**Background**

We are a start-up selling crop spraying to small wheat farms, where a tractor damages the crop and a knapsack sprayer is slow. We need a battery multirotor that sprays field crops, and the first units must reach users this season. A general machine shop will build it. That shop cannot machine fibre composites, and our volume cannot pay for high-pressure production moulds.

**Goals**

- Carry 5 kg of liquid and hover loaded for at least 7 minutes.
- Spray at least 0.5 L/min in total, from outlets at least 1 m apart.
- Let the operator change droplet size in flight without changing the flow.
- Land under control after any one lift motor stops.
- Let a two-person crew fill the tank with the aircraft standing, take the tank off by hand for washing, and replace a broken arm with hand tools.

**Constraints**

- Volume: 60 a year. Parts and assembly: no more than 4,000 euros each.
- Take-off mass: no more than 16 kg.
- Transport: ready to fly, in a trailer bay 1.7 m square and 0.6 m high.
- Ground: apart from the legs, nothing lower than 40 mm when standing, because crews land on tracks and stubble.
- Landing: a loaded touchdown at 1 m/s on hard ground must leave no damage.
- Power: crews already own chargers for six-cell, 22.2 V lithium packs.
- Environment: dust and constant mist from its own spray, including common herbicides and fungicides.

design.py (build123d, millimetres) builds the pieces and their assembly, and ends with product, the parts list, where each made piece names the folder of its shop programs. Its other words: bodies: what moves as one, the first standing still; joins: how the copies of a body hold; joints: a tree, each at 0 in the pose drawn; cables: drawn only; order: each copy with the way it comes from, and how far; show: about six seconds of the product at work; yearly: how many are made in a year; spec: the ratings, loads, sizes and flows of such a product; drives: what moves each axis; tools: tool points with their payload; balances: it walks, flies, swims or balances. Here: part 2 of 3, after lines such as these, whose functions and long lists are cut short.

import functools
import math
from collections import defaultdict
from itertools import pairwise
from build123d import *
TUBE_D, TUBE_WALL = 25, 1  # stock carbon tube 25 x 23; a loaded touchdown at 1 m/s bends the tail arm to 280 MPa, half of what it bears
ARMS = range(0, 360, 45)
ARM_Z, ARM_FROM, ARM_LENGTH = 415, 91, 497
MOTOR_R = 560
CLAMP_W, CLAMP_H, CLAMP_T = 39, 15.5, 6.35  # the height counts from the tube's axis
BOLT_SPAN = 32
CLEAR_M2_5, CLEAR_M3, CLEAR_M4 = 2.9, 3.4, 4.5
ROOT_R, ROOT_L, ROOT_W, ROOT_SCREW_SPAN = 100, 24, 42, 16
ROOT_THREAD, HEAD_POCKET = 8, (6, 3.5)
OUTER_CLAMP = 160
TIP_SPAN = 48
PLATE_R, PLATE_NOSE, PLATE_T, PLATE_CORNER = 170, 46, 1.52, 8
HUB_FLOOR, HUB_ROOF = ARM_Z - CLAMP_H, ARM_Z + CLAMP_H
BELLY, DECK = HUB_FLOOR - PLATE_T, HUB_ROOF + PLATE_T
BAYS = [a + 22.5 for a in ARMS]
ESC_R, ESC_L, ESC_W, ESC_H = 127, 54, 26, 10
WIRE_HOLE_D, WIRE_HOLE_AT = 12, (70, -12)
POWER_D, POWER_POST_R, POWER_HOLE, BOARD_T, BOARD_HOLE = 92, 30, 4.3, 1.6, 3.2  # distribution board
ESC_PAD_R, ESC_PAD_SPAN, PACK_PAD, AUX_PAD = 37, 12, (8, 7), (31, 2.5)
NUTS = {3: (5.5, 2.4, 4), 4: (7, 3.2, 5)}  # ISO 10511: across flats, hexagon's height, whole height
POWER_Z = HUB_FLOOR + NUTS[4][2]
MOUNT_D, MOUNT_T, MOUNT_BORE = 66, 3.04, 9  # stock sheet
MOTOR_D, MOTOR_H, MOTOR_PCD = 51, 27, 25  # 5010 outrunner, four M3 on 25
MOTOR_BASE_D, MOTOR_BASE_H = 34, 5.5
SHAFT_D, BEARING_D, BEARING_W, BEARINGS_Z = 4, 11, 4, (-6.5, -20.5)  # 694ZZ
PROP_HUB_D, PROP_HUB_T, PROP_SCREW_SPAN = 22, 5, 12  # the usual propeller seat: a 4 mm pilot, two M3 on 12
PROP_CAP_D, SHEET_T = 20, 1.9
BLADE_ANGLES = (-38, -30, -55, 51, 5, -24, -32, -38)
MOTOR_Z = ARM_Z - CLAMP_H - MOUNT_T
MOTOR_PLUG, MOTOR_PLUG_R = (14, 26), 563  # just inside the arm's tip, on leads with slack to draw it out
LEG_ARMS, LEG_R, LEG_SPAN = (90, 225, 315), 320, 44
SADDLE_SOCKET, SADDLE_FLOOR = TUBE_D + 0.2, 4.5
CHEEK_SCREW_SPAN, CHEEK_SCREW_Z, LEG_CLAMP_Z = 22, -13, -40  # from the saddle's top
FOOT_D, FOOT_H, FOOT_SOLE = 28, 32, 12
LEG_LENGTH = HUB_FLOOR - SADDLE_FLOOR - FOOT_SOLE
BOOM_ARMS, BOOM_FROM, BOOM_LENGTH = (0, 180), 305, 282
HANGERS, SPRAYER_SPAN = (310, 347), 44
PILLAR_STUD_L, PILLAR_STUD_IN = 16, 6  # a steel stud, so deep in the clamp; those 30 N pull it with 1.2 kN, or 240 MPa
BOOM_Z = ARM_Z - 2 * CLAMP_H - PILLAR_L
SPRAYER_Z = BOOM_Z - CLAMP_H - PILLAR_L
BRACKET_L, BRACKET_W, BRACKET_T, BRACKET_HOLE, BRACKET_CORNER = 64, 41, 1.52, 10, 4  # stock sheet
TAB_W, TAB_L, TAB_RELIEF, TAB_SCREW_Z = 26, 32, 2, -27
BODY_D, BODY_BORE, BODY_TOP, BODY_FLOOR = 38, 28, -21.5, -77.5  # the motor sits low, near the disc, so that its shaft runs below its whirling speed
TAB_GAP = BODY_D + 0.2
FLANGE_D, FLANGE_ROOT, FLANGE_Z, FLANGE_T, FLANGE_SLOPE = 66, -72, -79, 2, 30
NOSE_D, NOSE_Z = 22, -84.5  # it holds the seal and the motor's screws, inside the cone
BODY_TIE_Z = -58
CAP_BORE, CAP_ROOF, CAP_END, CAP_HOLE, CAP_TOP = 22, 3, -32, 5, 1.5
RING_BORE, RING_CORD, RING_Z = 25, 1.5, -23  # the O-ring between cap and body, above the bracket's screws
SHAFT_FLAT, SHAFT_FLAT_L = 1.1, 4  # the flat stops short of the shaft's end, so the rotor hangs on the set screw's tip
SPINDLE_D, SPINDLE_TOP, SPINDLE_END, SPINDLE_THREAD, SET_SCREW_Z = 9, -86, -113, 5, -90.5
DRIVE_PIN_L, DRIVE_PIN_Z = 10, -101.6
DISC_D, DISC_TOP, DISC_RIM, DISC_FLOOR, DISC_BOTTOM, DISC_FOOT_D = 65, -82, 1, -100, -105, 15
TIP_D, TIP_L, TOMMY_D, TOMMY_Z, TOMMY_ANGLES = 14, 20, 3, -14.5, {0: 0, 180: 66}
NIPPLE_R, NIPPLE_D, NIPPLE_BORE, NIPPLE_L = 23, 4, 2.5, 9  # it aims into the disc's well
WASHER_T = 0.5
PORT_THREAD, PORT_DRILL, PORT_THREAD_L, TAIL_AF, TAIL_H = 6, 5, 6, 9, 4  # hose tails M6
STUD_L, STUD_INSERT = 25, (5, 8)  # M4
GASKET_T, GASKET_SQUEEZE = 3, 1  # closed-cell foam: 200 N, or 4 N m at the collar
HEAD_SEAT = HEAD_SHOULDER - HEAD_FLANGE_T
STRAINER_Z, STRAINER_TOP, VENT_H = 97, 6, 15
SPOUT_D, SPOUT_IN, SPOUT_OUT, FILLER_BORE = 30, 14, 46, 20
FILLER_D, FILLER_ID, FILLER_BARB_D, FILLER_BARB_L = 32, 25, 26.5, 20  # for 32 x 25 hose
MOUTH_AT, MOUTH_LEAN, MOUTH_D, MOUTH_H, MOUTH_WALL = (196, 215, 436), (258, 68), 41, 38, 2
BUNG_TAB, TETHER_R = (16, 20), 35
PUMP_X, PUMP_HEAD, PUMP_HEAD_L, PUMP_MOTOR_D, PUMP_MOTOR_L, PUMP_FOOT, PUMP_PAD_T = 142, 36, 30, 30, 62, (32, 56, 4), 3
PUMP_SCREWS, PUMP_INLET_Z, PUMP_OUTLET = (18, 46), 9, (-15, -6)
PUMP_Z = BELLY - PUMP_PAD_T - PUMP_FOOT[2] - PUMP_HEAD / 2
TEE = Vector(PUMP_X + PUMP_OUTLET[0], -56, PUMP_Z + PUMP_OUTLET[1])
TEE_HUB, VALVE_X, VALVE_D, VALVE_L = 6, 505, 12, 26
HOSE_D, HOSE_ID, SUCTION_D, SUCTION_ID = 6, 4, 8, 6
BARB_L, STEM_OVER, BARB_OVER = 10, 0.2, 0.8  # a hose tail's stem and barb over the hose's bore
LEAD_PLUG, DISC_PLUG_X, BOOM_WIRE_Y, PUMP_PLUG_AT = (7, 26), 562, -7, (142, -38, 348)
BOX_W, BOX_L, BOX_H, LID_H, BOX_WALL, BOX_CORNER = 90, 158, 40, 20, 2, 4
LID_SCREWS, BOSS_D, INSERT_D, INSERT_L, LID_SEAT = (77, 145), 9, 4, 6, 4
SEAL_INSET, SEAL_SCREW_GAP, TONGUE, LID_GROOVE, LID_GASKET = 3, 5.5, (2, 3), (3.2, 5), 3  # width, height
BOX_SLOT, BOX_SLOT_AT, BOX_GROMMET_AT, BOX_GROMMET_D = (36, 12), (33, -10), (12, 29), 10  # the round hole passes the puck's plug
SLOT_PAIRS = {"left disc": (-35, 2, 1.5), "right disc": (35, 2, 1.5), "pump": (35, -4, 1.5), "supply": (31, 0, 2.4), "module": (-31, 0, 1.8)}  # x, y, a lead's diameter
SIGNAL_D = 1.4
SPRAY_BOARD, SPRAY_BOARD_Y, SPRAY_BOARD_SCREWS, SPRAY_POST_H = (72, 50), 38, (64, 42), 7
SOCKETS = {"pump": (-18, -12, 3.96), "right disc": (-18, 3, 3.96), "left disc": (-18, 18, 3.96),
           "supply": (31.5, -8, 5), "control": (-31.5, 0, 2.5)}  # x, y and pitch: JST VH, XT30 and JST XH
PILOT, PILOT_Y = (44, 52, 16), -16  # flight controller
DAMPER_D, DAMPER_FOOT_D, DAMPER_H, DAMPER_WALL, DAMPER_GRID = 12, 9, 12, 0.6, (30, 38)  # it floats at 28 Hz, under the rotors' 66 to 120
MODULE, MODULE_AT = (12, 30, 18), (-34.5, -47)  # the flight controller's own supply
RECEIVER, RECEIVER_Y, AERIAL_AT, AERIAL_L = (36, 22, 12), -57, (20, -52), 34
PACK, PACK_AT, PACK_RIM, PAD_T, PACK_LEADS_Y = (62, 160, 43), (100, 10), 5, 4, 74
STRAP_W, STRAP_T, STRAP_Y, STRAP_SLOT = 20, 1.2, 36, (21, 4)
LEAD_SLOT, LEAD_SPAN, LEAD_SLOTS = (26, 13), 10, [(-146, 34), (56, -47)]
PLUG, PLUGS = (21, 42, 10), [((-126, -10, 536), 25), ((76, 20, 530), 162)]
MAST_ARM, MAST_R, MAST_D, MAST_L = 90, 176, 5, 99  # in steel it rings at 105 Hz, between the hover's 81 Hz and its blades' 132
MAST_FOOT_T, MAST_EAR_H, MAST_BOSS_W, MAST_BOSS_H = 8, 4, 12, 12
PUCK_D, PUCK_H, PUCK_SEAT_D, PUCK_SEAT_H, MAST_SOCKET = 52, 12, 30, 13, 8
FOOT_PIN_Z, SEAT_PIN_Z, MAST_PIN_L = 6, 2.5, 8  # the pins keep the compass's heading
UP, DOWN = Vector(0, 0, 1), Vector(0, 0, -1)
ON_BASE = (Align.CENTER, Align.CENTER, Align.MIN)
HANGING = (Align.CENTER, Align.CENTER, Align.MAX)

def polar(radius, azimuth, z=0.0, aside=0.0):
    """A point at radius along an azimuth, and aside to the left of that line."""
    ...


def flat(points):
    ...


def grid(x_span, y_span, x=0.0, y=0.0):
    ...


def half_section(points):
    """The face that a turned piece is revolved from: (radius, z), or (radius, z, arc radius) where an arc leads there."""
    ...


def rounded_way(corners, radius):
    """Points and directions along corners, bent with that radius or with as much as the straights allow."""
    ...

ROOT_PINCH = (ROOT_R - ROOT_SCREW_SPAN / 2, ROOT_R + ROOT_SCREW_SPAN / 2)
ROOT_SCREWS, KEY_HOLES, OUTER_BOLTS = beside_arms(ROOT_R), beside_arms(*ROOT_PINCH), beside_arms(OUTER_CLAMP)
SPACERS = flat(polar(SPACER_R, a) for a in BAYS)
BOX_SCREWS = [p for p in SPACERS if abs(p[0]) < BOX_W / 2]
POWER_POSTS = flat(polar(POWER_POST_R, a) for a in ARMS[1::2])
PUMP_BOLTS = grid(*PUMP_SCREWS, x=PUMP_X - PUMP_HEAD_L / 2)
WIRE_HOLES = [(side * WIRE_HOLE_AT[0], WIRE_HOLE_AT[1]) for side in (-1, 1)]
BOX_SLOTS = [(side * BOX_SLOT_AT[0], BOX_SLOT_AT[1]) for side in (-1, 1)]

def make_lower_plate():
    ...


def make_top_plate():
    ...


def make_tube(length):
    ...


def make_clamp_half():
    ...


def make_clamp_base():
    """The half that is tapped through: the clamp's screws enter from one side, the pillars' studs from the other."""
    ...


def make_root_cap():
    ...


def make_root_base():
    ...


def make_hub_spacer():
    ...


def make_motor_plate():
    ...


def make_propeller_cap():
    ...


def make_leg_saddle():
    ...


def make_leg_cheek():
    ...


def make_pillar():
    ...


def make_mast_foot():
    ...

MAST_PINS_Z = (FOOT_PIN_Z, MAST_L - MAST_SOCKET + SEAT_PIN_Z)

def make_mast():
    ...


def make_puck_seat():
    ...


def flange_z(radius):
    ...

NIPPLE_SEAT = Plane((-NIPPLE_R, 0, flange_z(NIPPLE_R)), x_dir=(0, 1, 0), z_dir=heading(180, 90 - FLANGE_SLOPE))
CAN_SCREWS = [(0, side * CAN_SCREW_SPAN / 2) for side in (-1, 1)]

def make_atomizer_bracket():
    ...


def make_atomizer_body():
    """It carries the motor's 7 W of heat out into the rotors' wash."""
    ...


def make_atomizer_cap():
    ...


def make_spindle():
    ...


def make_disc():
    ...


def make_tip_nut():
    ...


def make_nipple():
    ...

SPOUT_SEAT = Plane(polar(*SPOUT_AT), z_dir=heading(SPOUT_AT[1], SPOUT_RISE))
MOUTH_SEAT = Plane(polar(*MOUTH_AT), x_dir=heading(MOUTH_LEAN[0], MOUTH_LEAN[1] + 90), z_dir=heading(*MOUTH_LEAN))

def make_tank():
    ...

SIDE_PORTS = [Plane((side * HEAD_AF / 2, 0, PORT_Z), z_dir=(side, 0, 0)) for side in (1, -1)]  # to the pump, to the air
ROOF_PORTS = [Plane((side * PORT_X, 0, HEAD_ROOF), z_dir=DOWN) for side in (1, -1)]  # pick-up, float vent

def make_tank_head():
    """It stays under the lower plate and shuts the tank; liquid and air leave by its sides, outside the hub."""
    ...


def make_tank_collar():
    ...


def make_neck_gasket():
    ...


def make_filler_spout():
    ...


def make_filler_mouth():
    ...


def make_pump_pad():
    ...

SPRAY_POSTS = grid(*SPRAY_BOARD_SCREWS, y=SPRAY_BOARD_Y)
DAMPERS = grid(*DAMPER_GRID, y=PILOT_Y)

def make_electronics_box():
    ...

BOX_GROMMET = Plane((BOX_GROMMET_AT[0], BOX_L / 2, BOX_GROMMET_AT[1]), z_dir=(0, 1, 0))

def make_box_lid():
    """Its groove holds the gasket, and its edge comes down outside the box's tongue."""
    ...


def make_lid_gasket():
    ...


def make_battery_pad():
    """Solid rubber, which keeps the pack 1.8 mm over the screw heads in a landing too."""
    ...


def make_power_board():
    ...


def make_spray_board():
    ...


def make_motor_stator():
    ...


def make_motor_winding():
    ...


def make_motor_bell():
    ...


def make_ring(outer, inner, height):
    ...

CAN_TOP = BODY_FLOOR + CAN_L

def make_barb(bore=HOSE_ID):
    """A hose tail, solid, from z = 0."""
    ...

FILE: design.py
def make_pump_head():
    """It lies toward -x from the motor's face."""
    inlet = Plane((-PUMP_HEAD_L, 0, PUMP_INLET_Z), z_dir=(-1, 0, 0))
    outlet = Plane((PUMP_OUTLET[0], -PUMP_HEAD / 2, PUMP_OUTLET[1]), z_dir=(0, -1, 0))
    with BuildPart() as head:
        with BuildSketch(Plane.YZ):
            RectangleRounded(PUMP_HEAD, PUMP_HEAD, 7)
        extrude(amount=-PUMP_HEAD_L)
        with BuildSketch(Plane.XY.offset(PUMP_HEAD / 2)), Locations((-PUMP_HEAD_L / 2, 0)):
            RectangleRounded(*PUMP_FOOT[:2], 3)
            with GridLocations(*PUMP_SCREWS, 2, 2):
                Circle(CLEAR_M3 / 2, mode=Mode.SUBTRACT)
        extrude(amount=PUMP_FOOT[2])
        for port, bore in ((inlet, SUCTION_ID), (outlet, HOSE_ID)):
            with Locations(port):
                add(make_barb(bore))
            with Locations(port.offset(BARB_L)):
                Hole(bore / 2 - 0.7, BARB_L + 7)
        for x, length, radius in ((-26, 14, 14), (-10, 10, 12)):  # valve room, crank room
            with Locations(Plane.YZ.offset(x)):
                Cylinder(radius, length, align=ON_BASE, mode=Mode.SUBTRACT)
    return head.part


def make_pump_motor_can():
    with BuildPart() as can:
        with BuildSketch(Plane.YZ):
            Circle(PUMP_MOTOR_D / 2)
        extrude(amount=PUMP_MOTOR_L)
        fillet(can.edges().group_by(Axis.X)[-1], 3)
        for x, length, radius in ((0, PUMP_MOTOR_L - 3, 1.52), (4, PUMP_MOTOR_L - 12, 11)):  # bushes, the armature's room
            with Locations(Plane.YZ.offset(x)):
                Cylinder(radius, length, align=ON_BASE, mode=Mode.SUBTRACT)
    return can.part


def make_pump_rotor():
    with BuildPart() as rotor:
        for x, length, radius, throw in ((-8, PUMP_MOTOR_L + 4, 1.5, 0), (-8, 6, 7, 1.5), (4.1, PUMP_MOTOR_L - 12.2, 3.5, 0), (9, 34, 10.6, 0)):  # shaft, eccentric, armature
            with Locations(Plane.YZ.offset(x)), Locations((0, throw)):
                Cylinder(radius, length, align=ON_BASE)
    return rotor.part


def make_tee():
    ports = [Plane((0, 0, 0), z_dir=way) for way in ((1, 0, 0), (-1, 0, 0), (0, 1, 0))]
    with BuildPart() as tee:
        Box(2 * TEE_HUB, 2 * TEE_HUB, 8)
        fillet(tee.edges().filter_by(Axis.Z), 2.5)
        with Locations(*[port.offset(TEE_HUB) for port in ports]):
            add(make_barb())
        with Locations(*[port.offset(TEE_HUB + BARB_L) for port in ports]):
            Hole(1.3, TEE_HUB + BARB_L + 1.5)
    return tee.part


def make_drip_valve():
    with BuildPart() as valve:
        Cylinder(VALVE_D / 2, VALVE_L)
        chamfer(valve.edges().filter_by(GeomType.CIRCLE), 2)
        with Locations(Plane.XY.offset(VALVE_L / 2), (-Plane.XY).offset(VALVE_L / 2)):
            add(make_barb())
        Hole(1.3)
    return valve.part


def make_strainer():
    with BuildPart() as strainer:
        revolve(half_section([(0, -12), (10, -12), (10, 3), (4, STRAINER_TOP), (0, STRAINER_TOP)]), Axis.Z)
        with Locations((0, 0, STRAINER_TOP)):
            add(make_barb(SUCTION_ID))
        with Locations((0, 0, -6)):
            Cylinder(9, 10, mode=Mode.SUBTRACT)
            Cylinder(2, 2 * BARB_L + STRAINER_TOP, align=ON_BASE, mode=Mode.SUBTRACT)
            with PolarLocations(9.5, 12):
                Box(3, 2, 8, mode=Mode.SUBTRACT)
    return strainer.part


def make_tank_vent():
    with BuildPart() as vent:
        Cylinder(PORT_THREAD / 2, PORT_THREAD_L, align=HANGING)
        with BuildSketch():
            RegularPolygon(6, 6, major_radius=False)
        extrude(amount=VENT_H)
        Hole(1.75)
    return vent.part


def make_bung():
    inside = MOUTH_D / 2 - MOUTH_WALL + 0.4
    with BuildPart() as bung:
        revolve(half_section([(0, 2), (MOUTH_D / 2, 2), (MOUTH_D / 2, 0), (inside, 0), (inside, -5), (inside - 1, -7), (inside - 3, -7), (inside - 3, -1), (0, -1)]), Axis.Z)
        with BuildSketch():  # it peels out by this tab
            SlotCenterPoint((MOUTH_D / 2, 0), (MOUTH_D / 2 + BUNG_TAB[1] - BUNG_TAB[0] / 2, 0), BUNG_TAB[0])
            with Locations((TETHER_R, 0)):
                Circle(1, mode=Mode.SUBTRACT)
        extrude(amount=2)
    return bung.part


def make_cap_ring():
    with BuildPart() as ring:
        Torus((RING_BORE + RING_CORD) / 2, RING_CORD / 2)
    return ring.part


def make_wire_seal():
    with BuildPart() as seal:
        Cylinder(CAP_HOLE / 2 + 0.4, CAP_TOP + BRACKET_T + CAP_ROOF, align=HANGING)
        with GridLocations(2, 0, 2, 1):
            Hole(0.65)
    return seal.part


def make_lead_grommet():
    """It sits in a slot of the top plate, from z = 0 down, and grips both leads of a pack."""
    with BuildPart() as grommet:
        for grow, top, height in ((3, 4, 4), (0, 0, PLATE_T), (1.2, -PLATE_T, 1)):
            with BuildSketch(Plane.XY.offset(top)):
                SlotOverall(LEAD_SLOT[0] + grow, LEAD_SLOT[1] + grow, rotation=90)
            extrude(amount=-height)
        with GridLocations(0, LEAD_SPAN, 1, 2):
            Hole(2.1)
    return grommet.part


def slot_lead(name, pole):
    """Where one lead of a pair passes the box's floor."""
    x, y, d = SLOT_PAIRS[name]
    return x, y + pole * (d / 2 + 0.5)


def signal_lead(bay):
    """Where a speed controller's signal lead does."""
    return math.copysign(BOX_SLOT_AT[0] - 2, polar(1, bay).X), PILOT_Y - 2 + polar(7, bay).Y


def make_slot_grommet(slot):
    """It sits in a slot of the box's floor, from z = 0 down, and grips each lead."""
    leads = [*((slot_lead(name, pole), d) for name, (*_, d) in SLOT_PAIRS.items() for pole in (-1, 1)), *((signal_lead(bay), SIGNAL_D) for bay in BAYS)]
    with BuildPart() as grommet:
        for grow, top, height in ((3, 2, 2), (1.2, 0, BOX_WALL), (2.4, -BOX_WALL, 1)):
            with BuildSketch(Plane.XY.offset(top)):
                SlotOverall(BOX_SLOT[0] + grow, BOX_SLOT[1] + grow, rotation=90)
            extrude(amount=-height)
        for (x, y), d in leads:
            if x * slot[0] > 0:
                with Locations((x - slot[0], y - slot[1])):
                    Hole(d / 2 - 0.1)
    return grommet.part


def make_grommet(bore, hole, wall):
    """It sits in a wall from z = 0 down."""
    lip = hole / 2 + 1.5
    with BuildPart() as grommet:
        revolve(half_section([(bore / 2, 1.5), (lip, 1.5), (lip, 0), (hole / 2, 0), (hole / 2, -wall), (hole / 2 + 0.6, -wall), (hole / 2 - 0.3, -wall - 1.5), (bore / 2, -wall - 1.5)]), Axis.Z)
    return grommet.part


def make_tube_grommet():
    inside = TUBE_D / 2 - TUBE_WALL + 0.1
    with BuildPart() as grommet:
        revolve(half_section([(10, 1), (TUBE_D / 2, 1), (TUBE_D / 2, 0), (inside, 0), (inside, -5), (inside - 0.6, -6), (9, -6), (9, 0)]), Axis.Z)
    return grommet.part


def make_foot():
    inside = TUBE_D / 2 - 0.3
    with BuildPart() as foot:
        revolve(half_section([(0, 0), (FOOT_D / 2 - 1, 0), (FOOT_D / 2, 1), (FOOT_D / 2, FOOT_H), (inside, FOOT_H), (inside, FOOT_SOLE), (0, FOOT_SOLE)]), Axis.Z)
    return foot.part


def make_hose_tie(hose, width=2.5):
    """A cable tie round a hose; or, wider, a worm-drive clip."""
    with BuildPart() as tie:
        with BuildSketch():
            Circle(hose / 2 + 0.7)
            with Locations((hose / 2 - 0.25, 0)):
                Rectangle(width, width, align=(Align.MIN, Align.CENTER))
            Circle(hose / 2 - 0.1, mode=Mode.SUBTRACT)
        extrude(amount=width / 2, both=True)
    return tie.part


def make_body_tie():
    """It holds the spray hose to the atomizer's body."""
    hose_x = NIPPLE_R + (BODY_TIE_Z + 1.25 - flange_z(NIPPLE_R)) * math.tan(math.radians(FLANGE_SLOPE))
    with BuildPart() as tie:
        for grow, mode in ((0.8, Mode.ADD), (0, Mode.SUBTRACT)):
            with BuildSketch():
                Circle(BODY_D / 2 + grow)
                with Locations((-hose_x, 0)):
                    Circle(HOSE_D / 2 + 0.2 + grow)
                make_hull()
            extrude(amount=1.25, both=True, mode=mode)
        with Locations((BODY_D / 2, 0, 0)):  # its head, and the cut tail
            Box(3, 4, 4, align=(Align.MIN, Align.CENTER, Align.CENTER))
            Box(9, 0.8, 2.5, align=(Align.MIN, Align.CENTER, Align.CENTER))
    return tie.part


def make_band(across, high, width, thick):
    """A strap or tie, drawn tight round something across wide and from z = 0 to high."""
    with BuildPart() as band:
        with BuildSketch(Plane.XZ), Locations((0, high / 2)):
            RectangleRounded(across + 2 * thick, high + 2 * thick, thick)
            Rectangle(across, high, mode=Mode.SUBTRACT)
        extrude(amount=width / 2, both=True)
    return band.part


# ---- Bought: electrics and fasteners

def make_case(size, edge):
    with BuildPart() as case:
        Box(*size, align=ON_BASE)
        fillet(case.edges(), edge)
    return case.part


def make_battery():
    """The sleeve stands 1 mm proud of both ends."""
    with BuildPart() as pack:
        add(make_case(PACK, 3))
        with BuildSketch(Plane.XZ.offset(PACK[1] / 2), Plane.XZ.offset(-PACK[1] / 2)), Locations((0, PACK[2] / 2)):
            RectangleRounded(PACK[0] - 2 * PACK_RIM, PACK[2] - 2 * PACK_RIM, 6)
        extrude(amount=1, both=True, mode=Mode.SUBTRACT)
    return pack.part


def make_damper():
    """A hollow ball between two flanges."""
    foot, top, bulge = DAMPER_FOOT_D / 2, DAMPER_H - 1, (DAMPER_D - DAMPER_FOOT_D) / 2
    arc = ((top - 1) ** 2 / 4 + bulge**2) / (2 * bulge)
    with BuildPart() as damper:
        revolve(half_section([(2, 0), (foot, 0), (foot, 1), (foot, top, -arc), (foot, DAMPER_H), (2, DAMPER_H), (2, top), (foot - DAMPER_WALL, top),
                              (foot - DAMPER_WALL, 1, arc), (2, 1)]), Axis.Z)
    return damper.part


def make_lead_plug(d, length):
    """Plug and socket in a lead, mated."""
    with BuildPart() as plug:
        Cylinder(d / 2 - 0.5, length)
        with Locations((0, 0, -length / 4), (0, 0, length / 4)):
            Cylinder(d / 2, length / 2 - 1)
    return plug.part


def make_speed_controller():
    with BuildPart() as controller:
        Box(ESC_L, ESC_W, ESC_H, align=ON_BASE)
        fillet(controller.edges().filter_by(Axis.X), 2)
        with Locations(Plane.YZ.offset(ESC_L / 2)), Locations((0, ESC_H / 2)), GridLocations(6, 0, 3, 1):  # 3.5 mm bullet sockets
            Cylinder(2.4, 3, align=ON_BASE)
    return controller.part


def make_flight_controller():
    with BuildPart() as controller:
        Box(*PILOT, align=ON_BASE)
        fillet(controller.edges().filter_by(Axis.Z), 4)
        with Locations((0, 0, PILOT[2])):  # sockets for plugs of 2.54 mm pitch
            with GridLocations(PILOT[0] - 10, 0, 2, 1):
                Box(7, 24, 2, align=HANGING, mode=Mode.SUBTRACT)
            with GridLocations(0, PILOT[1] - 10, 1, 2):
                Box(24, 4, 2, align=HANGING, mode=Mode.SUBTRACT)
    return controller.part


def make_battery_plug():
    with BuildPart() as plug:
        Box(*PLUG)
        chamfer(plug.edges().filter_by(Axis.Y).group_by(Axis.X)[0], 3)
        with Locations((0, 0, PLUG[2] / 2), (0, 0, -PLUG[2] / 2)), GridLocations(0, 6, 1, 5):  # finger grips
            Box(10, 2, 1, mode=Mode.SUBTRACT)
    return plug.part


def make_puck():
    with BuildPart() as puck:
        Cylinder(PUCK_D / 2, PUCK_H, align=ON_BASE)
        fillet(puck.edges().sort_by(Axis.Z)[-1], 6)
        fillet(puck.edges().sort_by(Axis.Z)[0], 3)
    return puck.part


def make_aerial():
    with BuildPart() as aerial:
        revolve(half_section([(0, -BOX_WALL - 2), (2.5, -BOX_WALL - 2), (2.5, 0), (3.5, 0), (3.5, 2), (0.7, 4), (0.7, AERIAL_L), (0, AERIAL_L)]), Axis.Z)
    return aerial.part


def make_cap_screw(d, length):
    head, key = {2.5: (4.5, 2), 3: (5.5, 2.5), 4: (7, 3)}[d]
    with BuildPart() as screw:
        Cylinder(head / 2, d, align=ON_BASE)
        Cylinder(d / 2, length, align=HANGING)
        with BuildSketch(Plane.XY.offset(d)):
            RegularPolygon(key / 2, 6, major_radius=False)
        extrude(amount=-0.55 * d, mode=Mode.SUBTRACT)
    return screw.part


def make_button_screw(d, length):
    head, high, key = {2.5: (4.7, 1.4, 1.5), 3: (5.7, 1.65, 2), 4: (7.6, 2.2, 2.5)}[d]
    with BuildPart() as screw:
        revolve(half_section([(0, high), (0.65 * key, high), (head / 2, 0.25, d), (head / 2, 0), (d / 2, 0), (d / 2, -length), (0, -length)]), Axis.Z)
        with BuildSketch(Plane.XY.offset(high)):
            RegularPolygon(key / 2, 6, major_radius=False)
        extrude(amount=-2 * high / 3, mode=Mode.SUBTRACT)
    return screw.part


def make_set_screw(d, length):
    with BuildPart() as screw:
        Cylinder(d / 2, length, align=HANGING)
        with BuildSketch():
            RegularPolygon(d / 4, 6, major_radius=False)
        extrude(amount=-0.4 * d, mode=Mode.SUBTRACT)
    return screw.part


def make_lock_nut(d):
    across, hexagon, height = NUTS[d]
    with BuildPart() as nut:
        with BuildSketch():
            RegularPolygon(across / 2, 6, major_radius=False)
        extrude(amount=hexagon)
        Cylinder(across / 2 - 0.2, height, align=ON_BASE)
        Hole(d / 2)
    return nut.part


def make_insert(d, outer, length):
    with BuildPart() as insert:
        Cylinder(outer / 2, length, align=HANGING)
        Hole(d / 2)
    return insert.part


def make_pin(d, length):
    with BuildPart() as pin:
        Cylinder(d / 2, length, align=ON_BASE)
    return pin.part


# ---- Hoses, drawn where they lie

PUMP_AT = Vector(PUMP_X, 0, PUMP_Z)
PUMP_INLET = PUMP_AT + Vector(-PUMP_HEAD_L, 0, PUMP_INLET_Z)
PUMP_PORT = PUMP_AT + Vector(PUMP_OUTLET[0], -PUMP_HEAD / 2, PUMP_OUTLET[1])
NIPPLE_AT = Plane(NIPPLE_SEAT.origin + Vector(MOTOR_R, 0, SPRAYER_Z), z_dir=NIPPLE_SEAT.z_dir)
VALVE_IN, VALVE_OUT = VALVE_X - VALVE_L / 2, VALVE_X + VALVE_L / 2
PICK_UP_TAIL, SUCTION_TAIL, VENT_TAIL = (port.offset(TAIL_H).origin + UP * BELLY for port in (ROOF_PORTS[0], *SIDE_PORTS))
PICK_UP_WAY = [PICK_UP_TAIL, PICK_UP_TAIL + DOWN * 50, (0, 0, STRAINER_Z + 56), Vector(0, 0, STRAINER_Z + STRAINER_TOP)]
SUCTION_WAY = [SUCTION_TAIL, SUCTION_TAIL + Vector(22, 0, 0), PUMP_INLET - Vector(19, 0, 0), PUMP_INLET]
VENT_WAY = [VENT_TAIL, VENT_TAIL - Vector(34, 0, 0), VENT_TAIL - Vector(34, 0, 36)]  # down, clear of the hub
RIGHT_FEED_WAY = [TEE + Vector(TEE_HUB, 0, 0), TEE + Vector(30, 0, 0), (190, -38, 392), (238, -25, 418), (280, -15, 378), (279, 0, BOOM_Z), (VALVE_IN, 0, BOOM_Z)]
LEFT_FEED_WAY = [TEE - Vector(TEE_HUB, 0, 0), TEE - Vector(42, 0, 0), (74, 30, 364), (30, 74, 372), (-50, 70, 372), (-135, 4, 358), (-215, 0, 376),
                 (-258, 0, 344), (-284, 0, BOOM_Z), (-VALVE_IN, 0, BOOM_Z)]
SPRAY_WAY = [(VALVE_OUT, 0, BOOM_Z), (612, 0, BOOM_Z), (612, 0, 264), (570, 0, 244), (504, 0, 240), NIPPLE_AT.offset(50).origin, NIPPLE_AT.offset(2).origin]
FILLER_WAY = [SPOUT_SEAT.offset(SPOUT_OUT).origin, SPOUT_SEAT.offset(SPOUT_OUT + 46).origin, MOUTH_SEAT.offset(-46).origin, MOUTH_SEAT.origin]
TETHER_WAY = [(TETHER_R, MOUTH_H), (TETHER_R, MOUTH_H - 12), (TETHER_R + 5, -6.5), (FILLER_D / 2 + 8.5, -6.5)]  # a cord from the bung's tab to the clip under the mouth


# ---- Where each copy sits, what it is joined to, and when it goes in

PLACES, JOINS, BODIES, JOINTS, DRIVES = defaultdict(list), [], {"frame": []}, [], []
FLIP = Rot(180, 0, 0)
ALONG_X = Plane.YZ.location  # a piece's z along the frame's x
BOLT, NUT, SCREW, CLAMP_SCREW, PLATE_SCREW = "Bolt M3x40", "Lock nut M3", "Screw M3x8", "Screw M3x22", "Button screw M4x8"


def put(name, place=Location()):
    PLACES[name].append(place)
    return f"{name}-{len(PLACES[name])}"


def put_all(name, frame, points, z=0.0, turn=Location()):
    return [put(name, frame * Pos(x, y, z) * turn) for x, y in points]


def step(copies, way=None, travel=60):
    copies = [copies] if isinstance(copies, str) else list(copies)
    return {"put": copies} if way is None else {"put": copies, "from": list(way), "travel": travel}


def laid(copies, how):
    return {"put": list(copies), "in_place": how}


def join(how, first, *others):
    JOINS.extend([first, other, how] for other in others)


def on_arm(azimuth, radius=0.0, z=ARM_Z):
    return Rot(0, 0, azimuth) * Pos(radius, 0, z)


def clamp_pairs(frame, stations, upper="Clamp half", lower="Clamp half"):
    """Clamps on a tube along the frame's x, the upper halves and the lower halves."""
    return [[put(name, frame * Pos(x, 0, 0) * turn * ALONG_X) for x in stations] for name, turn in ((upper, Location()), (lower, FLIP))]


def bolt_points(stations):
    return [(x, side * BOLT_SPAN / 2) for x in stations for side in (-1, 1)]


def add_drive(name, copies, by, at, axis, rated, peak, rpm):
    BODIES[name] = copies
    JOINTS.append({"name": name, "type": "hinge", "on": "frame", "moves": name, "at": list(at), "axis": list(axis)})
    DRIVES.append({"joint": name, "by": by, "rated": rated, "peak": peak, "speed": 6 * rpm})


def build_tube(name, frame, length):
    """A tube with a grommet in each end: its name, and the steps that put it together."""
    tube = put(name, frame)
    ends = [put("Tube grommet", frame * Rot(0, 0, 180) * ALONG_X), put("Tube grommet", frame * Pos(length, 0, 0) * ALONG_X)]
    join("press", tube, *ends)
    out = Plane(frame).x_dir
    return tube, [step(tube), step(ends[0], -out, 15), step(ends[1], out, 15)]


def build_hub_floor():
    here, plate = Location(), put("Lower plate", Pos(0, 0, BELLY))
    controllers = [put("Speed controller", on_arm(a, ESC_R, HUB_FLOOR)) for a in BAYS]
    ties = [put("Controller tie", on_arm(a, ESC_R, BELLY) * Rot(0, 0, 90)) for a in BAYS]
    grommets = put_all("Wire grommet", here, WIRE_HOLES, HUB_FLOOR)
    join("snap", plate, *grommets)
    for controller, tie in zip(controllers, ties):
        join("glue", controller, plate)  # double-sided tape, which peels off
        join("tie", tie, controller)  # the tie also passes through the plate
    return [step(plate), step(grommets, UP), *build_tank_head(), step(put_all("Lock nut M4", here, POWER_POSTS, HUB_FLOOR), UP),
            step(put("Power board", Pos(0, 0, POWER_Z)), UP), step(put_all("Lock nut M4", here, POWER_POSTS, POWER_Z + BOARD_T), UP),
            step(put_all("Hub spacer", here, SPACERS, HUB_FLOOR), UP), step(put_all(SCREW, here, SPACERS, BELLY, FLIP), DOWN), step(controllers, UP), laid(ties, "tied")]


def build_tank_head():
    """Its four studs hang it from the lower plate, and carry the power board. The vent lets the air out while the tank is filled, and in while it is pumped dry."""
    at = Pos(0, 0, BELLY)
    head, collar, gasket = put("Tank head", at), put("Tank collar", at), put("Neck gasket", at * Pos(0, 0, HEAD_SEAT - GASKET_T))
    inserts, studs = put_all("Insert M4", at, POWER_POSTS), put_all("Stud M4x25", at, POWER_POSTS, STUD_L - STUD_INSERT[1])
    ports = [*SIDE_PORTS, ROOF_PORTS[0]]
    tails, vent = [put("Hose tail", at * port.location) for port in ports], put("Tank vent", at * ROOF_PORTS[1].location)
    pick_up, strainer, vent_hose = put("Pick-up hose"), put("Strainer", Pos(0, 0, STRAINER_Z)), put("Vent hose")
    join("press", head, *inserts)  # knurled, and melted in
    join("press", gasket, head)
    ties = [tie_hose(pick_up, tails[2], SUCTION_D, PICK_UP_TAIL + DOWN * 3.5, UP), tie_hose(pick_up, strainer, SUCTION_D, PICK_UP_WAY[-1] + UP * 3.5, UP),
            tie_hose(vent_hose, tails[1], SUCTION_D, VENT_TAIL - Vector(3.5, 0, 0), (1, 0, 0))]
    steps = [step(head), step(inserts, UP), step(studs, UP), step(collar, UP), *(step(tail, port.z_dir) for tail, port in zip(tails, ports)), step(vent, DOWN),
             step(gasket, DOWN), step(pick_up, DOWN), step(strainer, DOWN), step(vent_hose, (-1, 0, 0)), laid(ties, "tied")]
    return [{"group": "head", "steps": steps}, step("@head", DOWN)]


def build_pump():
    at = Pos(PUMP_AT)
    head, can, rotor = put("Pump head", at), put("Pump motor can", at), put("Pump rotor", at)
    add_drive("pump", [rotor], [can, rotor], PUMP_AT, (1, 0, 0), 0.02, 0.06, 3000)
    foot = BELLY - PUMP_PAD_T - PUMP_FOOT[2]
    return [step(put("Pump pad", Pos(PUMP_X - PUMP_HEAD_L / 2, 0, BELLY - PUMP_PAD_T)), DOWN), step([head, can, rotor], DOWN),
            step(put_all("Screw M3x14", Location(), PUMP_BOLTS, HUB_FLOOR), UP), step(put_all(NUT, Location(), PUMP_BOLTS, foot, FLIP), DOWN)]


def build_arm(number, azimuth):
    """An arm is made up on the bench, its root clamp and motor plate bedded on one surface plate; it is wired while the hub is open. Also returns the propeller's steps."""
    arm, out = on_arm(azimuth), polar(1, azimuth)
    tube, steps = build_tube("Arm tube", on_arm(azimuth, ARM_FROM), ARM_LENGTH)
    cap, base = clamp_pairs(arm, [ROOT_R], "Root cap", "Root base")
    upper, lower = clamp_pairs(arm, [OUTER_CLAMP])
    join("clamp", tube, *base)
    motor, propeller = build_rotor(number, azimuth)
    steps += [step(cap, UP), step(base, DOWN), step(put_all(CLAMP_SCREW, arm, bolt_points(ROOT_PINCH), HEAD_POCKET[1] - CLAMP_H, FLIP), DOWN), *motor,
              step(put("Motor plug", on_arm(azimuth, MOTOR_PLUG_R) * ALONG_X), out)]
    return [step(lower, UP), {"group": f"arm {azimuth}", "steps": steps}, step(f"@arm {azimuth}", UP),
            step(put_all(PLATE_SCREW, on_arm(azimuth, z=BELLY), bolt_points([ROOT_R]), turn=FLIP), DOWN), step(upper, UP)], propeller


def build_top_plate():
    """Grommets, pads and straps go on to it first; then it closes the wired hub."""
    here, plate = Location(), put("Top plate", Pos(0, 0, HUB_ROOF))
    grips = put_all("Lead grommet", here, LEAD_SLOTS, DECK)
    pads = [put("Battery pad", Pos(PACK_AT[0], 0, DECK)), put("Battery pad", Pos(-PACK_AT[0], 0, DECK + PAD_T) * Rot(0, 180, 0))]
    straps = put_all("Battery strap", here, [(side * PACK_AT[0], y) for side in (1, -1) for y in (-STRAP_Y, STRAP_Y)], HUB_ROOF)
    join("snap", plate, *grips)
    join("glue", plate, *pads)
    screws = [*put_all(PLATE_SCREW, here, ROOT_SCREWS, DECK), *put_all(BOLT, here, OUTER_BOLTS, DECK), *put_all(SCREW, here, [p for p in SPACERS if p not in BOX_SCREWS], DECK)]
    nuts = put_all(NUT, here, OUTER_BOLTS, BELLY, FLIP)
    return [{"group": "deck", "steps": [step(plate), step(grips, UP), step(pads, UP), laid(straps, "tied")]}, step("@deck", UP), step(screws, UP), step(nuts[2:], DOWN),
            *({"put": [nut], "path": [[0, 0, -6], [0, side * 40, 0]]} for nut, side in zip(nuts, (-1, 1)))]  # these two go in sideways, over the pump


def build_rotor(number, azimuth):
    """The steps that hang one motor under its arm, and those that fit its propeller."""
    base, hand = on_arm(azimuth, MOTOR_R, MOTOR_Z), 1 if number % 2 else -1
    spun = Pos(polar(MOTOR_R, azimuth, MOTOR_Z)) * Rot(0, 0, BLADE_ANGLES[number - 1])
    fixed = [put("Motor stator", base), put("Motor winding", base), *(put("Motor bearing outer ring", base * Pos(0, 0, z)) for z in BEARINGS_Z)]
    turning = [put("Motor bell", spun), put("Motor circlip", spun * Pos(0, 0, BEARINGS_Z[0] + BEARING_W)),
               *(put("Motor bearing inner ring", spun * Pos(0, 0, z)) for z in BEARINGS_Z)]
    under = -MOTOR_H - PROP_HUB_T - SHEET_T
    propeller = put("Propeller CCW" if hand > 0 else "Propeller CW", spun * Pos(0, 0, -MOTOR_H - PROP_HUB_T / 2))
    cap = put("Propeller cap", spun * Pos(0, 0, under))
    screws = put_all("Screw M3x12", spun, [(-PROP_SCREW_SPAN / 2, 0), (PROP_SCREW_SPAN / 2, 0)], under, FLIP)
    add_drive(f"rotor {number}", [*turning, propeller, cap, *screws], [fixed[0], turning[0]], base.position, (0, 0, hand), 0.45, 0.7, 7200)
    stations = (-TIP_SPAN / 2, TIP_SPAN / 2)
    upper, lower = clamp_pairs(on_arm(azimuth, MOTOR_R), stations)
    mount = [step(put("Motor plate", base)), step(fixed + turning, DOWN), step(put_all(SCREW, base, flat(polar(MOTOR_PCD / 2, a) for a in ARMS[1::2]), MOUNT_T), UP),
             step(put_all(BOLT, base, bolt_points(stations), turn=FLIP), DOWN), step(lower, UP)]  # the bolts then pilot both halves of each clamp
    return ([{"group": f"motor {number}", "steps": mount}, step(f"@motor {number}", DOWN), step(upper, UP),
             step(put_all(NUT, on_arm(azimuth, MOTOR_R), bolt_points(stations), CLAMP_H), UP)],
            [step(propeller, DOWN, 12), step(cap, DOWN, 8), step(screws, DOWN, 16)])

def build_leg(azimuth):
    top = on_arm(azimuth, LEG_R, HUB_FLOOR)
    left, stations = Plane(top).y_dir, (-LEG_SPAN / 2, LEG_SPAN / 2)
    saddle, tube, foot = put("Leg saddle", top), put("Leg tube", top * Pos(0, 0, -SADDLE_FLOOR) * Rot(0, 90, 0)), put("Foot", on_arm(azimuth, LEG_R, 0))
    join("press", foot, tube)
    steps = [step(saddle), step(tube, DOWN), step(foot, DOWN)]
    across = top * Pos(0, 0, LEG_CLAMP_Z) * Plane((0, 0, 0), x_dir=(0, 0, 1), z_dir=(0, 1, 0)).location
    for half, turn, way in zip(clamp_pairs(across, [0]), (180, 0), (left, -left)):
        face = top * Rot(0, 0, turn) * Plane.XZ.offset(CLAMP_H).location
        screws = put_all("Button screw M3x8", face, [(side * CHEEK_SCREW_SPAN / 2, CHEEK_SCREW_Z) for side in (-1, 1)], SHEET_T)
        steps += [step(half, way), step(put("Leg cheek", face), way), step(screws, way)]
    steps += [step(put_all(BOLT, across, bolt_points([0]), CLAMP_H + SHEET_T), left), step(put_all(NUT, across, bolt_points([0]), -CLAMP_H - SHEET_T, FLIP), -left)]
    upper, lower = clamp_pairs(on_arm(azimuth, LEG_R), stations)
    return [step(lower, DOWN), step(upper, UP), {"group": f"leg {azimuth}", "steps": steps}, step(f"@leg {azimuth}", DOWN),
            step(put_all("Bolt M3x35", on_arm(azimuth, LEG_R), bolt_points(stations), CLAMP_H), UP)]


def build_atomizer(name, azimuth):
    at = on_arm(azimuth, MOTOR_R, SPRAYER_Z)
    out = Plane(at).x_dir
    body, can, seal = put("Atomizer body", at), put("Disc motor can", at), put("Shaft seal", at * Pos(0, 0, NOSE_Z))
    nipple = put("Nipple", at * NIPPLE_SEAT.location)
    turning = armature, spindle, set_screw, pin, disc, tip = [
        put("Disc motor armature", at), put("Spindle", at), put("Set screw M3x3", at * Pos(SHAFT_FLAT + 3, 0, SET_SCREW_Z) * ALONG_X),
        put("Drive pin", at * Pos(-DRIVE_PIN_L / 2, 0, DRIVE_PIN_Z) * ALONG_X), put("Disc", at),
        put("Tip nut", at * Pos(0, 0, DISC_BOTTOM) * Rot(0, 0, TOMMY_ANGLES[azimuth]))]
    join("press", body, seal, nipple)
    join("press", pin, spindle)  # the disc's slot also keeps it in
    cap, wire_seal = put("Atomizer cap", at), put("Wire seal", at * Pos(0, 0, CAP_TOP))
    ring = put("Cap O-ring", at * Pos(0, 0, RING_Z))  # fitted with silicone grease; the threadlocker seals the two screws below it
    join("press", wire_seal, cap)
    add_drive(name, turning, [can, armature], at.position + Vector(0, 0, BODY_FLOOR), DOWN, 0.01, 0.02, 14000)  # this way round the tip nut tightens
    return [step(body), step(seal, DOWN), step(nipple, NIPPLE_SEAT.z_dir.rotate(Axis.Z, azimuth), 20), step([can, armature], UP, 80),
            step(put_all("Sealing washer", at, CAN_SCREWS, NOSE_Z, FLIP), DOWN), step(put_all("Screw M2.5x10", at, CAN_SCREWS, NOSE_Z - WASHER_T, FLIP), DOWN),
            {"group": f"cap {azimuth}", "steps": [step(cap), step(ring, DOWN, 15)]}, step(f"@cap {azimuth}", UP), step(wire_seal, UP),
            step(spindle, DOWN), step(set_screw, out), step(pin, out), step(disc, DOWN), step(tip, DOWN)]


def build_boom(name, azimuth):
    arm, boom, bracket_top = on_arm(azimuth), on_arm(azimuth, z=BOOM_Z), on_arm(azimuth, z=SPRAYER_Z)
    tube, steps = build_tube("Boom tube", boom * Pos(BOOM_FROM, 0, 0), BOOM_LENGTH)
    stations = (MOTOR_R - SPRAYER_SPAN / 2, MOTOR_R + SPRAYER_SPAN / 2)
    hangers, carriers = clamp_pairs(boom, HANGERS, upper="Clamp base"), clamp_pairs(boom, stations, lower="Clamp base")
    join("clamp", tube, *hangers[1], *carriers[0])
    at, left, stud_end = on_arm(azimuth, MOTOR_R, SPRAYER_Z), Plane(boom).y_dir, CLAMP_H + PILLAR_STUD_L - PILLAR_STUD_IN
    steps += [step(hangers[1] + carriers[1], DOWN), step(hangers[0] + carriers[0], UP),
              step(put_all(CLAMP_SCREW, boom, bolt_points(HANGERS), -CLAMP_H, FLIP), DOWN), step(put_all(CLAMP_SCREW, boom, bolt_points(stations), CLAMP_H), UP),
              step(put_all("Stud M3x16", boom, bolt_points(HANGERS), stud_end), UP), step(put_all("Pillar", boom, bolt_points(HANGERS), CLAMP_H), UP),
              step(put_all("Stud M3x16", boom, bolt_points(stations), -stud_end, FLIP), DOWN), step(put_all("Pillar", bracket_top, bolt_points(stations)), DOWN),
              step(put("Atomizer bracket", at), DOWN), step(put_all(SCREW, bracket_top, bolt_points(stations), -BRACKET_T, FLIP), DOWN)]
    tab = Plane.XZ.offset(TAB_GAP / 2 + BRACKET_T).location * Pos(0, TAB_SCREW_Z, 0)
    upper, lower = clamp_pairs(arm, HANGERS)
    return [step(lower, DOWN), step(upper, UP), {"group": f"boom {azimuth}", "steps": steps}, step(f"@boom {azimuth}", DOWN),
            step(put_all(BOLT, arm, bolt_points(HANGERS), CLAMP_H), UP),
            {"group": f"atomizer {azimuth}", "steps": build_atomizer(name, azimuth)}, step(f"@atomizer {azimuth}", DOWN),
            step(put("Button screw M2.5x10", at * tab), -left), step(put("Button screw M2.5x10", at * Rot(0, 0, 180) * tab), left)]


def tie_hose(hose, fitting, size, at, along):
    """A hose end on its barb, with a tie behind the barb."""
    tie = put(f"Hose tie {size}", Plane(at, z_dir=along).location)
    join("press", hose, fitting)
    join("tie", tie, hose)
    return tie


def build_tank():
    """The tank goes up without turning; its filler hose, pressed into the fork, sets which way it faces."""
    tank, spout, mouth = put("Tank"), put("Filler spout", SPOUT_SEAT.location), put("Filler mouth", MOUTH_SEAT.location)
    hose, bung = put("Filler hose"), put("Filler bung", MOUTH_SEAT.offset(MOUTH_H).location)
    clips = [put("Hose clip", seat.location) for seat in (SPOUT_SEAT.offset(SPOUT_OUT + 6.5), MOUTH_SEAT.offset(-6.5))]
    join("weld", spout, tank)  # hot-air weld, polyethylene to polyethylene
    join("press", bung, mouth)
    join("press", hose, spout, mouth)
    join("clamp", hose, *clips)
    return [{"group": "tank", "steps": [step(tank), step(spout, SPOUT_SEAT.z_dir), step(clips[0], SPOUT_SEAT.z_dir, 30)]}, step("@tank", DOWN, 300),
            laid([hose], "threaded"), step(clips[1], MOUTH_SEAT.z_dir, 20), step(mouth, MOUTH_SEAT.z_dir, 30), step(bung, MOUTH_SEAT.z_dir, 20)]


def build_hoses():
    """Each boom's line is made up and tied on the bench, and drawn in from the boom's tip."""
    x, y, tee = Vector(1, 0, 0), Vector(0, 1, 0), put("Tee", Pos(TEE))
    suction, delivery = put("Suction hose"), put("Delivery hose")
    ties = [tie_hose(suction, "Hose tail-1", SUCTION_D, SUCTION_TAIL + x * 3.5, x), tie_hose(suction, "Pump head-1", SUCTION_D, PUMP_INLET - x * 3.5, x),
            tie_hose(delivery, "Pump head-1", HOSE_D, PUMP_PORT - y * 3.5, y), tie_hose(delivery, tee, HOSE_D, TEE + y * (TEE_HUB + 3.5), y)]
    steps = [laid([suction], "threaded"), step(delivery, -y, 20), step(tee, -y, 20), step(put("Lead plug", Pos(PUMP_PLUG_AT) * ALONG_X), DOWN)]
    for number, (azimuth, feed) in enumerate(zip(BOOM_ARMS, (put("Right feed hose"), put("Left feed hose"))), 1):
        out, spray = polar(1, azimuth), put("Spray hose", Rot(0, 0, azimuth))
        valve = put("Drip-stop valve", on_arm(azimuth, VALVE_X, BOOM_Z) * ALONG_X)
        inner = [tie_hose(feed, valve, HOSE_D, polar(VALVE_IN - 3.5, azimuth, BOOM_Z), out), tie_hose(spray, valve, HOSE_D, polar(VALVE_OUT + 3.5, azimuth, BOOM_Z), out)]
        ties += [tie_hose(feed, tee, HOSE_D, TEE + out * (TEE_HUB + 3.5), out),
                 tie_hose(spray, f"Nipple-{number}", HOSE_D, NIPPLE_AT.offset(5).origin.rotate(Axis.Z, azimuth), NIPPLE_AT.z_dir.rotate(Axis.Z, azimuth)),
                 put("Body tie", on_arm(azimuth, MOTOR_R, SPRAYER_Z + BODY_TIE_Z))]
        join("tie", ties[-1], f"Atomizer body-{number}")
        steps += [{"group": f"line {azimuth}", "steps": [step(valve), step(feed, -out), step(spray, out), laid(inner, "tied")]}, laid([f"@line {azimuth}"], "threaded"),
                  step(put("Lead plug", Pos(out.X * DISC_PLUG_X, BOOM_WIRE_Y, BOOM_Z) * ALONG_X), out)]
    return [*steps, laid(ties, "tied")]


BOX_FLOOR = DECK + BOX_WALL
SPRAY_Z, PILOT_Z, PACK_Z = BOX_FLOOR + SPRAY_POST_H, BOX_FLOOR + DAMPER_H, DECK + PAD_T
PUCK_Z = HUB_ROOF + MAST_L - MAST_SOCKET + PUCK_SEAT_H


def build_box():
    here, box, lid = Location(), put("Electronics box", Pos(0, 0, DECK)), put("Box lid", Pos(0, 0, DECK + BOX_H))
    inserts = put_all("Insert M3", here, grid(*LID_SCREWS), DECK + BOX_H) + put_all("Insert M3", here, SPRAY_POSTS, SPRAY_Z)
    dampers, pilot = put_all("Damper", here, DAMPERS, BOX_FLOOR), put("Flight controller", Pos(0, PILOT_Y, PILOT_Z))
    receiver, grommet = put("Receiver", Pos(0, RECEIVER_Y, BOX_FLOOR)), put("Box grommet", Pos(0, 0, DECK) * BOX_GROMMET.location)
    aerial, module = put("Aerial", Pos(*AERIAL_AT, DECK + BOX_H + LID_H)), put("Power module", Pos(*MODULE_AT, BOX_FLOOR))
    seals = [put(name, Pos(*slot, BOX_FLOOR)) for name, slot in zip(("Left slot grommet", "Right slot grommet"), BOX_SLOTS)]
    gasket = put("Lid gasket", Pos(0, 0, DECK + BOX_H + LID_GROOVE[1] - LID_GASKET))
    join("press", box, *inserts)  # knurled, and melted in
    join("glue", box, *dampers, receiver, module)  # these and the flight controller stick by adhesive pads, which peel off
    join("glue", pilot, *dampers)
    join("snap", box, grommet, *seals)
    join("glue", lid, aerial, gasket)
    return [{"group": "box", "steps": [step(box), step(inserts, UP), step(grommet, (0, 1, 0))]}, step("@box", UP),
            step(put_all("Screw M3x12", here, BOX_SCREWS, BOX_FLOOR), UP), step(seals, UP), step([*dampers, receiver, module], UP), step(pilot, UP),
            step(put("Spray board", Pos(0, SPRAY_BOARD_Y, SPRAY_Z)), UP), step(put_all(SCREW, here, SPRAY_POSTS, SPRAY_Z + BOARD_T), UP),
            {"group": "lid", "steps": [step(lid), step(aerial, UP), step(gasket, DOWN)]}, step("@lid", UP),
            step(put_all("Screw M3x10", here, grid(*LID_SCREWS), DECK + BOX_H + LID_SEAT), UP)]


def build_mast():
    at = on_arm(MAST_ARM, MAST_R)
    upper, lower = clamp_pairs(at, [0])
    base, out = at * Pos(0, 0, CLAMP_H) * Rot(0, 0, 90), polar(1, MAST_ARM)
    foot, mast, seat = put("Mast foot", base), put("Mast", base), put("Puck seat", base * Pos(0, 0, MAST_L - MAST_SOCKET))
    pins = [put("Mast pin", at * Pos(-MAST_PIN_L / 2, 0, CLAMP_H + z) * ALONG_X) for z in MAST_PINS_Z]
    puck = put("Satellite puck", on_arm(MAST_ARM, MAST_R, PUCK_Z))
    join("glue", mast, foot, seat)
    join("press", pins[0], foot)
    join("press", pins[1], seat)
    join("glue", puck, seat)  # an adhesive pad
    return [step(lower, DOWN), step(upper, UP), {"group": "mast", "steps": [step(foot), step(mast, UP), step(seat, UP), step(pins, out)]}, step("@mast", UP),
            step(put_all(BOLT, at, bolt_points([0]), CLAMP_H + MAST_EAR_H), UP), step(put_all(NUT, at, bolt_points([0]), -CLAMP_H, FLIP), DOWN), step(puck, UP)]


def build_packs():
    """They slide in under the slack straps."""
    packs = [put("Battery", Pos(side * PACK_AT[0], PACK_AT[1], PACK_Z)) for side in (1, -1)]
    for k in range(len(PLACES["Battery strap"])):
        join("tie", f"Battery strap-{k + 1}", packs[k // 2])  # it passes through the top plate too, and closes by hook and loop
    return [step(packs, (0, 1, 0), 2 * PACK[1]), step([put("Battery plug", Pos(at) * Rot(0, 0, angle)) for at, angle in PLUGS], UP)]


def build_all():
    order = [*build_hub_floor(), *build_pump()]
    arms = [build_arm(number, azimuth) for number, azimuth in enumerate(ARMS, 1)]
    order += [*(s for arm, _ in arms for s in arm), *build_top_plate()]
    order += [s for azimuth in LEG_ARMS for s in build_leg(azimuth)]
    order += [s for name, azimuth in zip(("right disc", "left disc"), BOOM_ARMS) for s in build_boom(name, azimuth)]
    order += [*build_tank(), *build_hoses(), *build_box(), *build_mast(), *build_packs()]
    return order + [s for _, propeller in arms for s in propeller]


# ---- Wiring

RED, BLACK = "#d0402f plastic", "black rubber"
LEAD_D = 3.4  # 14 AWG, silicone
POWER_TOP, SPRAY_TOP, PILOT_TOP = POWER_Z + BOARD_T, SPRAY_Z + BOARD_T, PILOT_Z + PILOT[2] - 2
ESC_Z, ARCH_Z = HUB_FLOOR + ESC_H / 2, DECK + BOX_H + 8


def cable(d, finish, corners, radius=None):
    way = rounded_way(corners, radius or 4 * d)
    kept = [way[0], *(b for a, b in pairwise(way[:-1]) if (b[0] - a[0]).length > 1.5), way[-1]]
    return {"d": d, "finish": finish, "through": [["frame", [round(v, 2) for v in at], [round(v, 3) for v in along]] for at, along in kept]}


def above(x, y, z_from, z_to):
    return [(x, y, z_from), (x, y, z_to)]


def socket(name, pole=0):
    """Up out of a socket of the spray board."""
    x, y, pitch = SOCKETS[name]
    return above(x, SPRAY_BOARD_Y + y - pole * pitch / 2, SPRAY_TOP, ARCH_Z)


def through_floor(name, pole, down_to):
    """From under the lid straight down through a slot's grommet."""
    return [(*slot_lead(name, pole), z) for z in (ARCH_Z, HUB_ROOF, down_to)]


def rotor_cables(number, arm, bay):
    cables = []
    for k in (-1, 0, 1):  # three phases: from the motor to its plug, and from there through the arm
        aside, lead_z, turn = LEAD_D * k, MOTOR_Z - 3.2, ARM_FROM + ARM_LENGTH + 16
        inner, outer = (polar(MOTOR_PLUG_R + side * MOTOR_PLUG[1] / 2, arm, ARM_Z, aside) for side in (-1, 1))
        cables.append(cable(LEAD_D, "#8a7a55 plastic", [polar(MOTOR_R + MOTOR_BASE_D / 2 + 3, arm, lead_z, aside), polar(turn, arm, lead_z, aside), polar(turn, arm, ARM_Z, aside), outer]))
        cables.append(cable(LEAD_D, "#8a7a55 plastic", [inner, polar(72 + aside, arm, ARM_Z, aside), polar(76 + aside, bay, 426, -5 - aside), polar(168, bay, 426, -6 * k),
                                                        polar(168, bay, ESC_Z, -6 * k), polar(ESC_R + ESC_L / 2 + 3, bay, ESC_Z, -6 * k)]))
    inner = ESC_R - ESC_L / 2
    for aside, finish in ((ESC_PAD_SPAN / 2, RED), (-ESC_PAD_SPAN / 2, BLACK)):
        cables.append(cable(LEAD_D, finish, [polar(r, bay, z, aside) for r, z in ((inner, ESC_Z), (82, ESC_Z), (62, 419), (ESC_PAD_R, 419), (ESC_PAD_R, POWER_TOP))], 11))
    x, y = signal_lead(bay)
    cables.append(cable(SIGNAL_D, "white plastic", [polar(inner, bay, ESC_Z, 10.5), polar(86, bay, ESC_Z, 10.5), polar(56, bay, 423, 10.5),
                                                    *above(x, y, 423, ARCH_Z - 4), *above(math.copysign(PILOT[0] / 2 - 5, x), y, ARCH_Z - 4, PILOT_TOP)], 5.5))
    return cables


def disc_cables(name, side, pole, finish):
    """Down through the hub and out through the boom to a plug; from there round into the atomizer's cap."""
    hole, y, d = side * WIRE_HOLE_AT[0], WIRE_HOLE_AT[1] + 2 + pole, SLOT_PAIRS[name][2]
    if side > 0:  # over the left hose, and under the pump's outlet; the spare length hangs in a loop
        belly = [(hole, y, 382), (92, -26 + pole, 374), (118, -30 + pole, 352), (156, -26 + pole, 352)]
        loop = [(x, BOOM_WIRE_Y - k + pole, z) for k, (x, z) in enumerate(((622, 272), (596, 216), (596, 190), (620, 190), (620, 227)))]
    else:
        belly = [(hole, y, 378), (-120, -24 + pole, 378)]
        loop = [(640 + pole, BOOM_WIRE_Y, 280), (602, BOOM_WIRE_Y, 233 - pole)]
    inner, outer = ((DISC_PLUG_X + end * LEAD_PLUG[1] / 2, BOOM_WIRE_Y, BOOM_Z + pole) for end in (-1, 1))
    boom = [(215, -19 + pole, 396), (282, BOOM_WIRE_Y, BOOM_Z + pole), inner]
    tail = [outer, (606, BOOM_WIRE_Y, BOOM_Z + pole), *loop, *((MOTOR_R + pole, 0, z) for z in (233 - pole, SPRAYER_Z + CAP_TOP, SPRAYER_Z - 14)), (MOTOR_R + 6 * pole, 0, SPRAYER_Z + CAN_TOP + 3)]
    return [cable(d, finish, [*socket(name, pole), *through_floor(name, pole, 420), (hole, y, 420), *belly, *((side * x, y, z) for x, y, z in boom)], 22),
            cable(d, finish, [(side * x, y, z) for x, y, z in tail], 22)]


def spray_cables():
    cables, back, d = [], PUMP_X + PUMP_MOTOR_L, SLOT_PAIRS["pump"][2]
    for pole, finish in ((-1, RED), (1, BLACK)):
        cables += [*disc_cables("right disc", 1, pole, finish), *disc_cables("left disc", -1, pole, finish)]
        hole = (WIRE_HOLE_AT[0], WIRE_HOLE_AT[1] - 2 + pole)
        plug = [Vector(PUMP_PLUG_AT) + Vector(x * LEAD_PLUG[1] / 2, pole, 0) for x in (-2, -1, 1, 2)]
        cables.append(cable(d, finish, [*socket("pump", pole), *through_floor("pump", pole, 418), *above(*hole, 418, 382), (92, -31 + pole, 374), *plug[:2]], 20))
        cables.append(cable(d, finish, [*plug[2:], (back + 14, 6 * pole - 6, PUMP_Z - 14), (back + 14, 6 * pole, PUMP_Z), (back, 6 * pole, PUMP_Z)], 20))
        cables.append(cable(SLOT_PAIRS["supply"][2], finish, [*socket("supply", pole), *through_floor("supply", pole, 420), (AUX_PAD[0], pole * AUX_PAD[1], POWER_TOP)]))
    return cables


def control_cables():
    front, rear = PILOT_Y - PILOT[1] / 2 + 5, PILOT_Y + PILOT[1] / 2 - 5
    receiver_top, module_top, puck = BOX_FLOOR + RECEIVER[2], BOX_FLOOR + MODULE[2], polar(MAST_R, MAST_ARM, PUCK_Z + 4)
    x, z = BOX_GROMMET_AT[0], DECK + BOX_GROMMET_AT[1]
    cables = [cable(SIGNAL_D, "grey plastic", [*socket("control"), *above(-9, rear, ARCH_Z, PILOT_TOP)]),
              *(cable(1.3, finish, [*above(core, RECEIVER_Y, receiver_top, ARCH_Z - 6), *above(core, front, ARCH_Z - 6, PILOT_TOP)])
                for core, finish in ((0, "white plastic"), (2.54, RED), (5.08, BLACK))),
              cable(1.2, BLACK, [*above(12, RECEIVER_Y, receiver_top, 460), (34, -60, 464), (36, -30, 486), (10, -30, 487), (10, -66, 476),  # slack, to lay the lid aside
                                 *above(*AERIAL_AT, 472, DECK + BOX_H + LID_H - BOX_WALL - 2)], 8),
              cable(3, BLACK, [puck + Vector(PUCK_D / 2, 0, 0), puck + Vector(44, 0, 0), (22, MAST_R - 6, 492), (x, 130, z), (x, 62, z), (8, 40, ARCH_Z + 6),
                               *above(8, rear, ARCH_Z + 6, PILOT_TOP)], 16)]
    for pole, finish in ((-1, RED), (1, BLACK)):
        terminal = MODULE_AT[0] + 2 * pole
        cables.append(cable(SLOT_PAIRS["module"][2], finish, [(-AUX_PAD[0], pole * AUX_PAD[1], POWER_TOP), *above(*slot_lead("module", pole), 426, ARCH_Z + 2 * pole),
                                                              *above(terminal, MODULE_AT[1] + 10, ARCH_Z + 2 * pole, module_top)]))
        cables.append(cable(SIGNAL_D, finish, [*above(terminal, MODULE_AT[1] - 10, module_top, ARCH_Z - 6), *above(-9 + 1.27 * pole, front, ARCH_Z - 6, PILOT_TOP)]))
    return cables


def pack_cables():
    cables, top, low, high = [], PACK_Z + PACK[2], ARM_Z - 1, ARM_Z + 8
    for pole, finish in ((-1, RED), (1, BLACK)):
        for side, (at, angle), (slot_x, slot_y) in zip((-1, 1), PLUGS, LEAD_SLOTS):
            plug, aside = Plane(Pos(at) * Rot(0, 0, angle)), -5.5 * pole * side
            ends = [plug.from_local_coords((aside, y, 0)) for y in (-PLUG[1] / 2 - 22, -PLUG[1] / 2, PLUG[1] / 2, PLUG[1] / 2 + 26)]
            x, y = side * PACK_AT[0] + 5.5 * pole, PACK_AT[1] + side * PACK_LEADS_Y
            cables.append(cable(5, finish, [*above(x, y, top, top + 28), *ends[:2]], 40))
            inward = [polar(r, BAYS[3], z, -7 * pole) for r, z in ((116, low + 2), (54, high))] if side < 0 else []  # on both sides of a hub spacer
            cables.append(cable(5, finish, [*ends[2:], *above(slot_x, slot_y + pole * LEAD_SPAN / 2, 480, low), *inward,
                                            *above(pole * PACK_PAD[0], -side * PACK_PAD[1], high, POWER_TOP)], 15))
    return cables


ORDER = build_all()

if __name__ == "__main__":
    def copies(name, piece):
        return [piece.moved(place) for place in PLACES[name]]

    assembly = Compound(children=[
        *copies("Lower plate", make_lower_plate()),  # Lower plate
        *copies("Top plate", make_top_plate()),  # Top plate
        *copies("Arm tube", make_tube(ARM_LENGTH)),  # Arm tube
        *copies("Leg tube", make_tube(LEG_LENGTH)),  # Leg tube
        *copies("Boom tube", make_tube(BOOM_LENGTH)),  # Boom tube
        *copies("Clamp half", make_clamp_half()),  # Clamp half
        *copies("Clamp base", make_clamp_base()),  # Clamp base
        *copies("Root cap", make_root_cap()),  # Root cap
        *copies("Root base", make_root_base()),  # Root base
        *copies("Hub spacer", make_hub_spacer()),  # Hub spacer
        *copies("Motor plate", make_motor_plate()),  # Motor plate
        *copies("Propeller cap", make_propeller_cap()),  # Propeller cap
        *copies("Leg saddle", make_leg_saddle()),  # Leg saddle
        *copies("Leg cheek", make_leg_cheek()),  # Leg cheek
        *copies("Pillar", make_pillar()),  # Pillar
        *copies("Mast foot", make_mast_foot()),  # Mast foot
        *copies("Mast", make_mast()),  # Mast
        *copies("Puck seat", make_puck_seat()),  # Puck seat
        *copies("Atomizer bracket", make_atomizer_bracket()),  # Atomizer bracket
        *copies("Atomizer body", make_atomizer_body()),  # Atomizer body
        *copies("Atomizer cap", make_atomizer_cap()),  # Atomizer cap
        *copies("Spindle", make_spindle()),  # Spindle
        *copies("Disc", make_disc()),  # Disc
        *copies("Tip nut", make_tip_nut()),  # Tip nut
        *copies("Nipple", make_nipple()),  # Nipple
        *copies("Tank", make_tank()),  # Tank
        *copies("Tank head", make_tank_head()),  # Tank head
        *copies("Tank collar", make_tank_collar()),  # Tank collar
        *copies("Neck gasket", make_neck_gasket()),  # Neck gasket
        *copies("Filler spout", make_filler_spout()),  # Filler spout
        *copies("Filler mouth", make_filler_mouth()),  # Filler mouth
        *copies("Pump pad", make_pump_pad()),  # Pump pad
        *copies("Electronics box", make_electronics_box()),  # Electronics box
        *copies("Box lid", make_box_lid()),  # Box lid
        *copies("Lid gasket", make_lid_gasket()),  # Lid gasket
        *copies("Battery pad", make_battery_pad()),  # Battery pad
        *copies("Power board", make_power_board()),  # Power board
        *copies("Spray board", make_spray_board()),  # Spray board
        *copies("Motor stator", make_motor_stator()),  # Motor stator
        *copies("Motor winding", make_motor_winding()),  # Motor winding
        *copies("Motor bell", make_motor_bell()),  # Motor bell
        *copies("Motor bearing outer ring", make_ring(BEARING_D, 6.1, BEARING_W)),  # Motor bearing outer ring
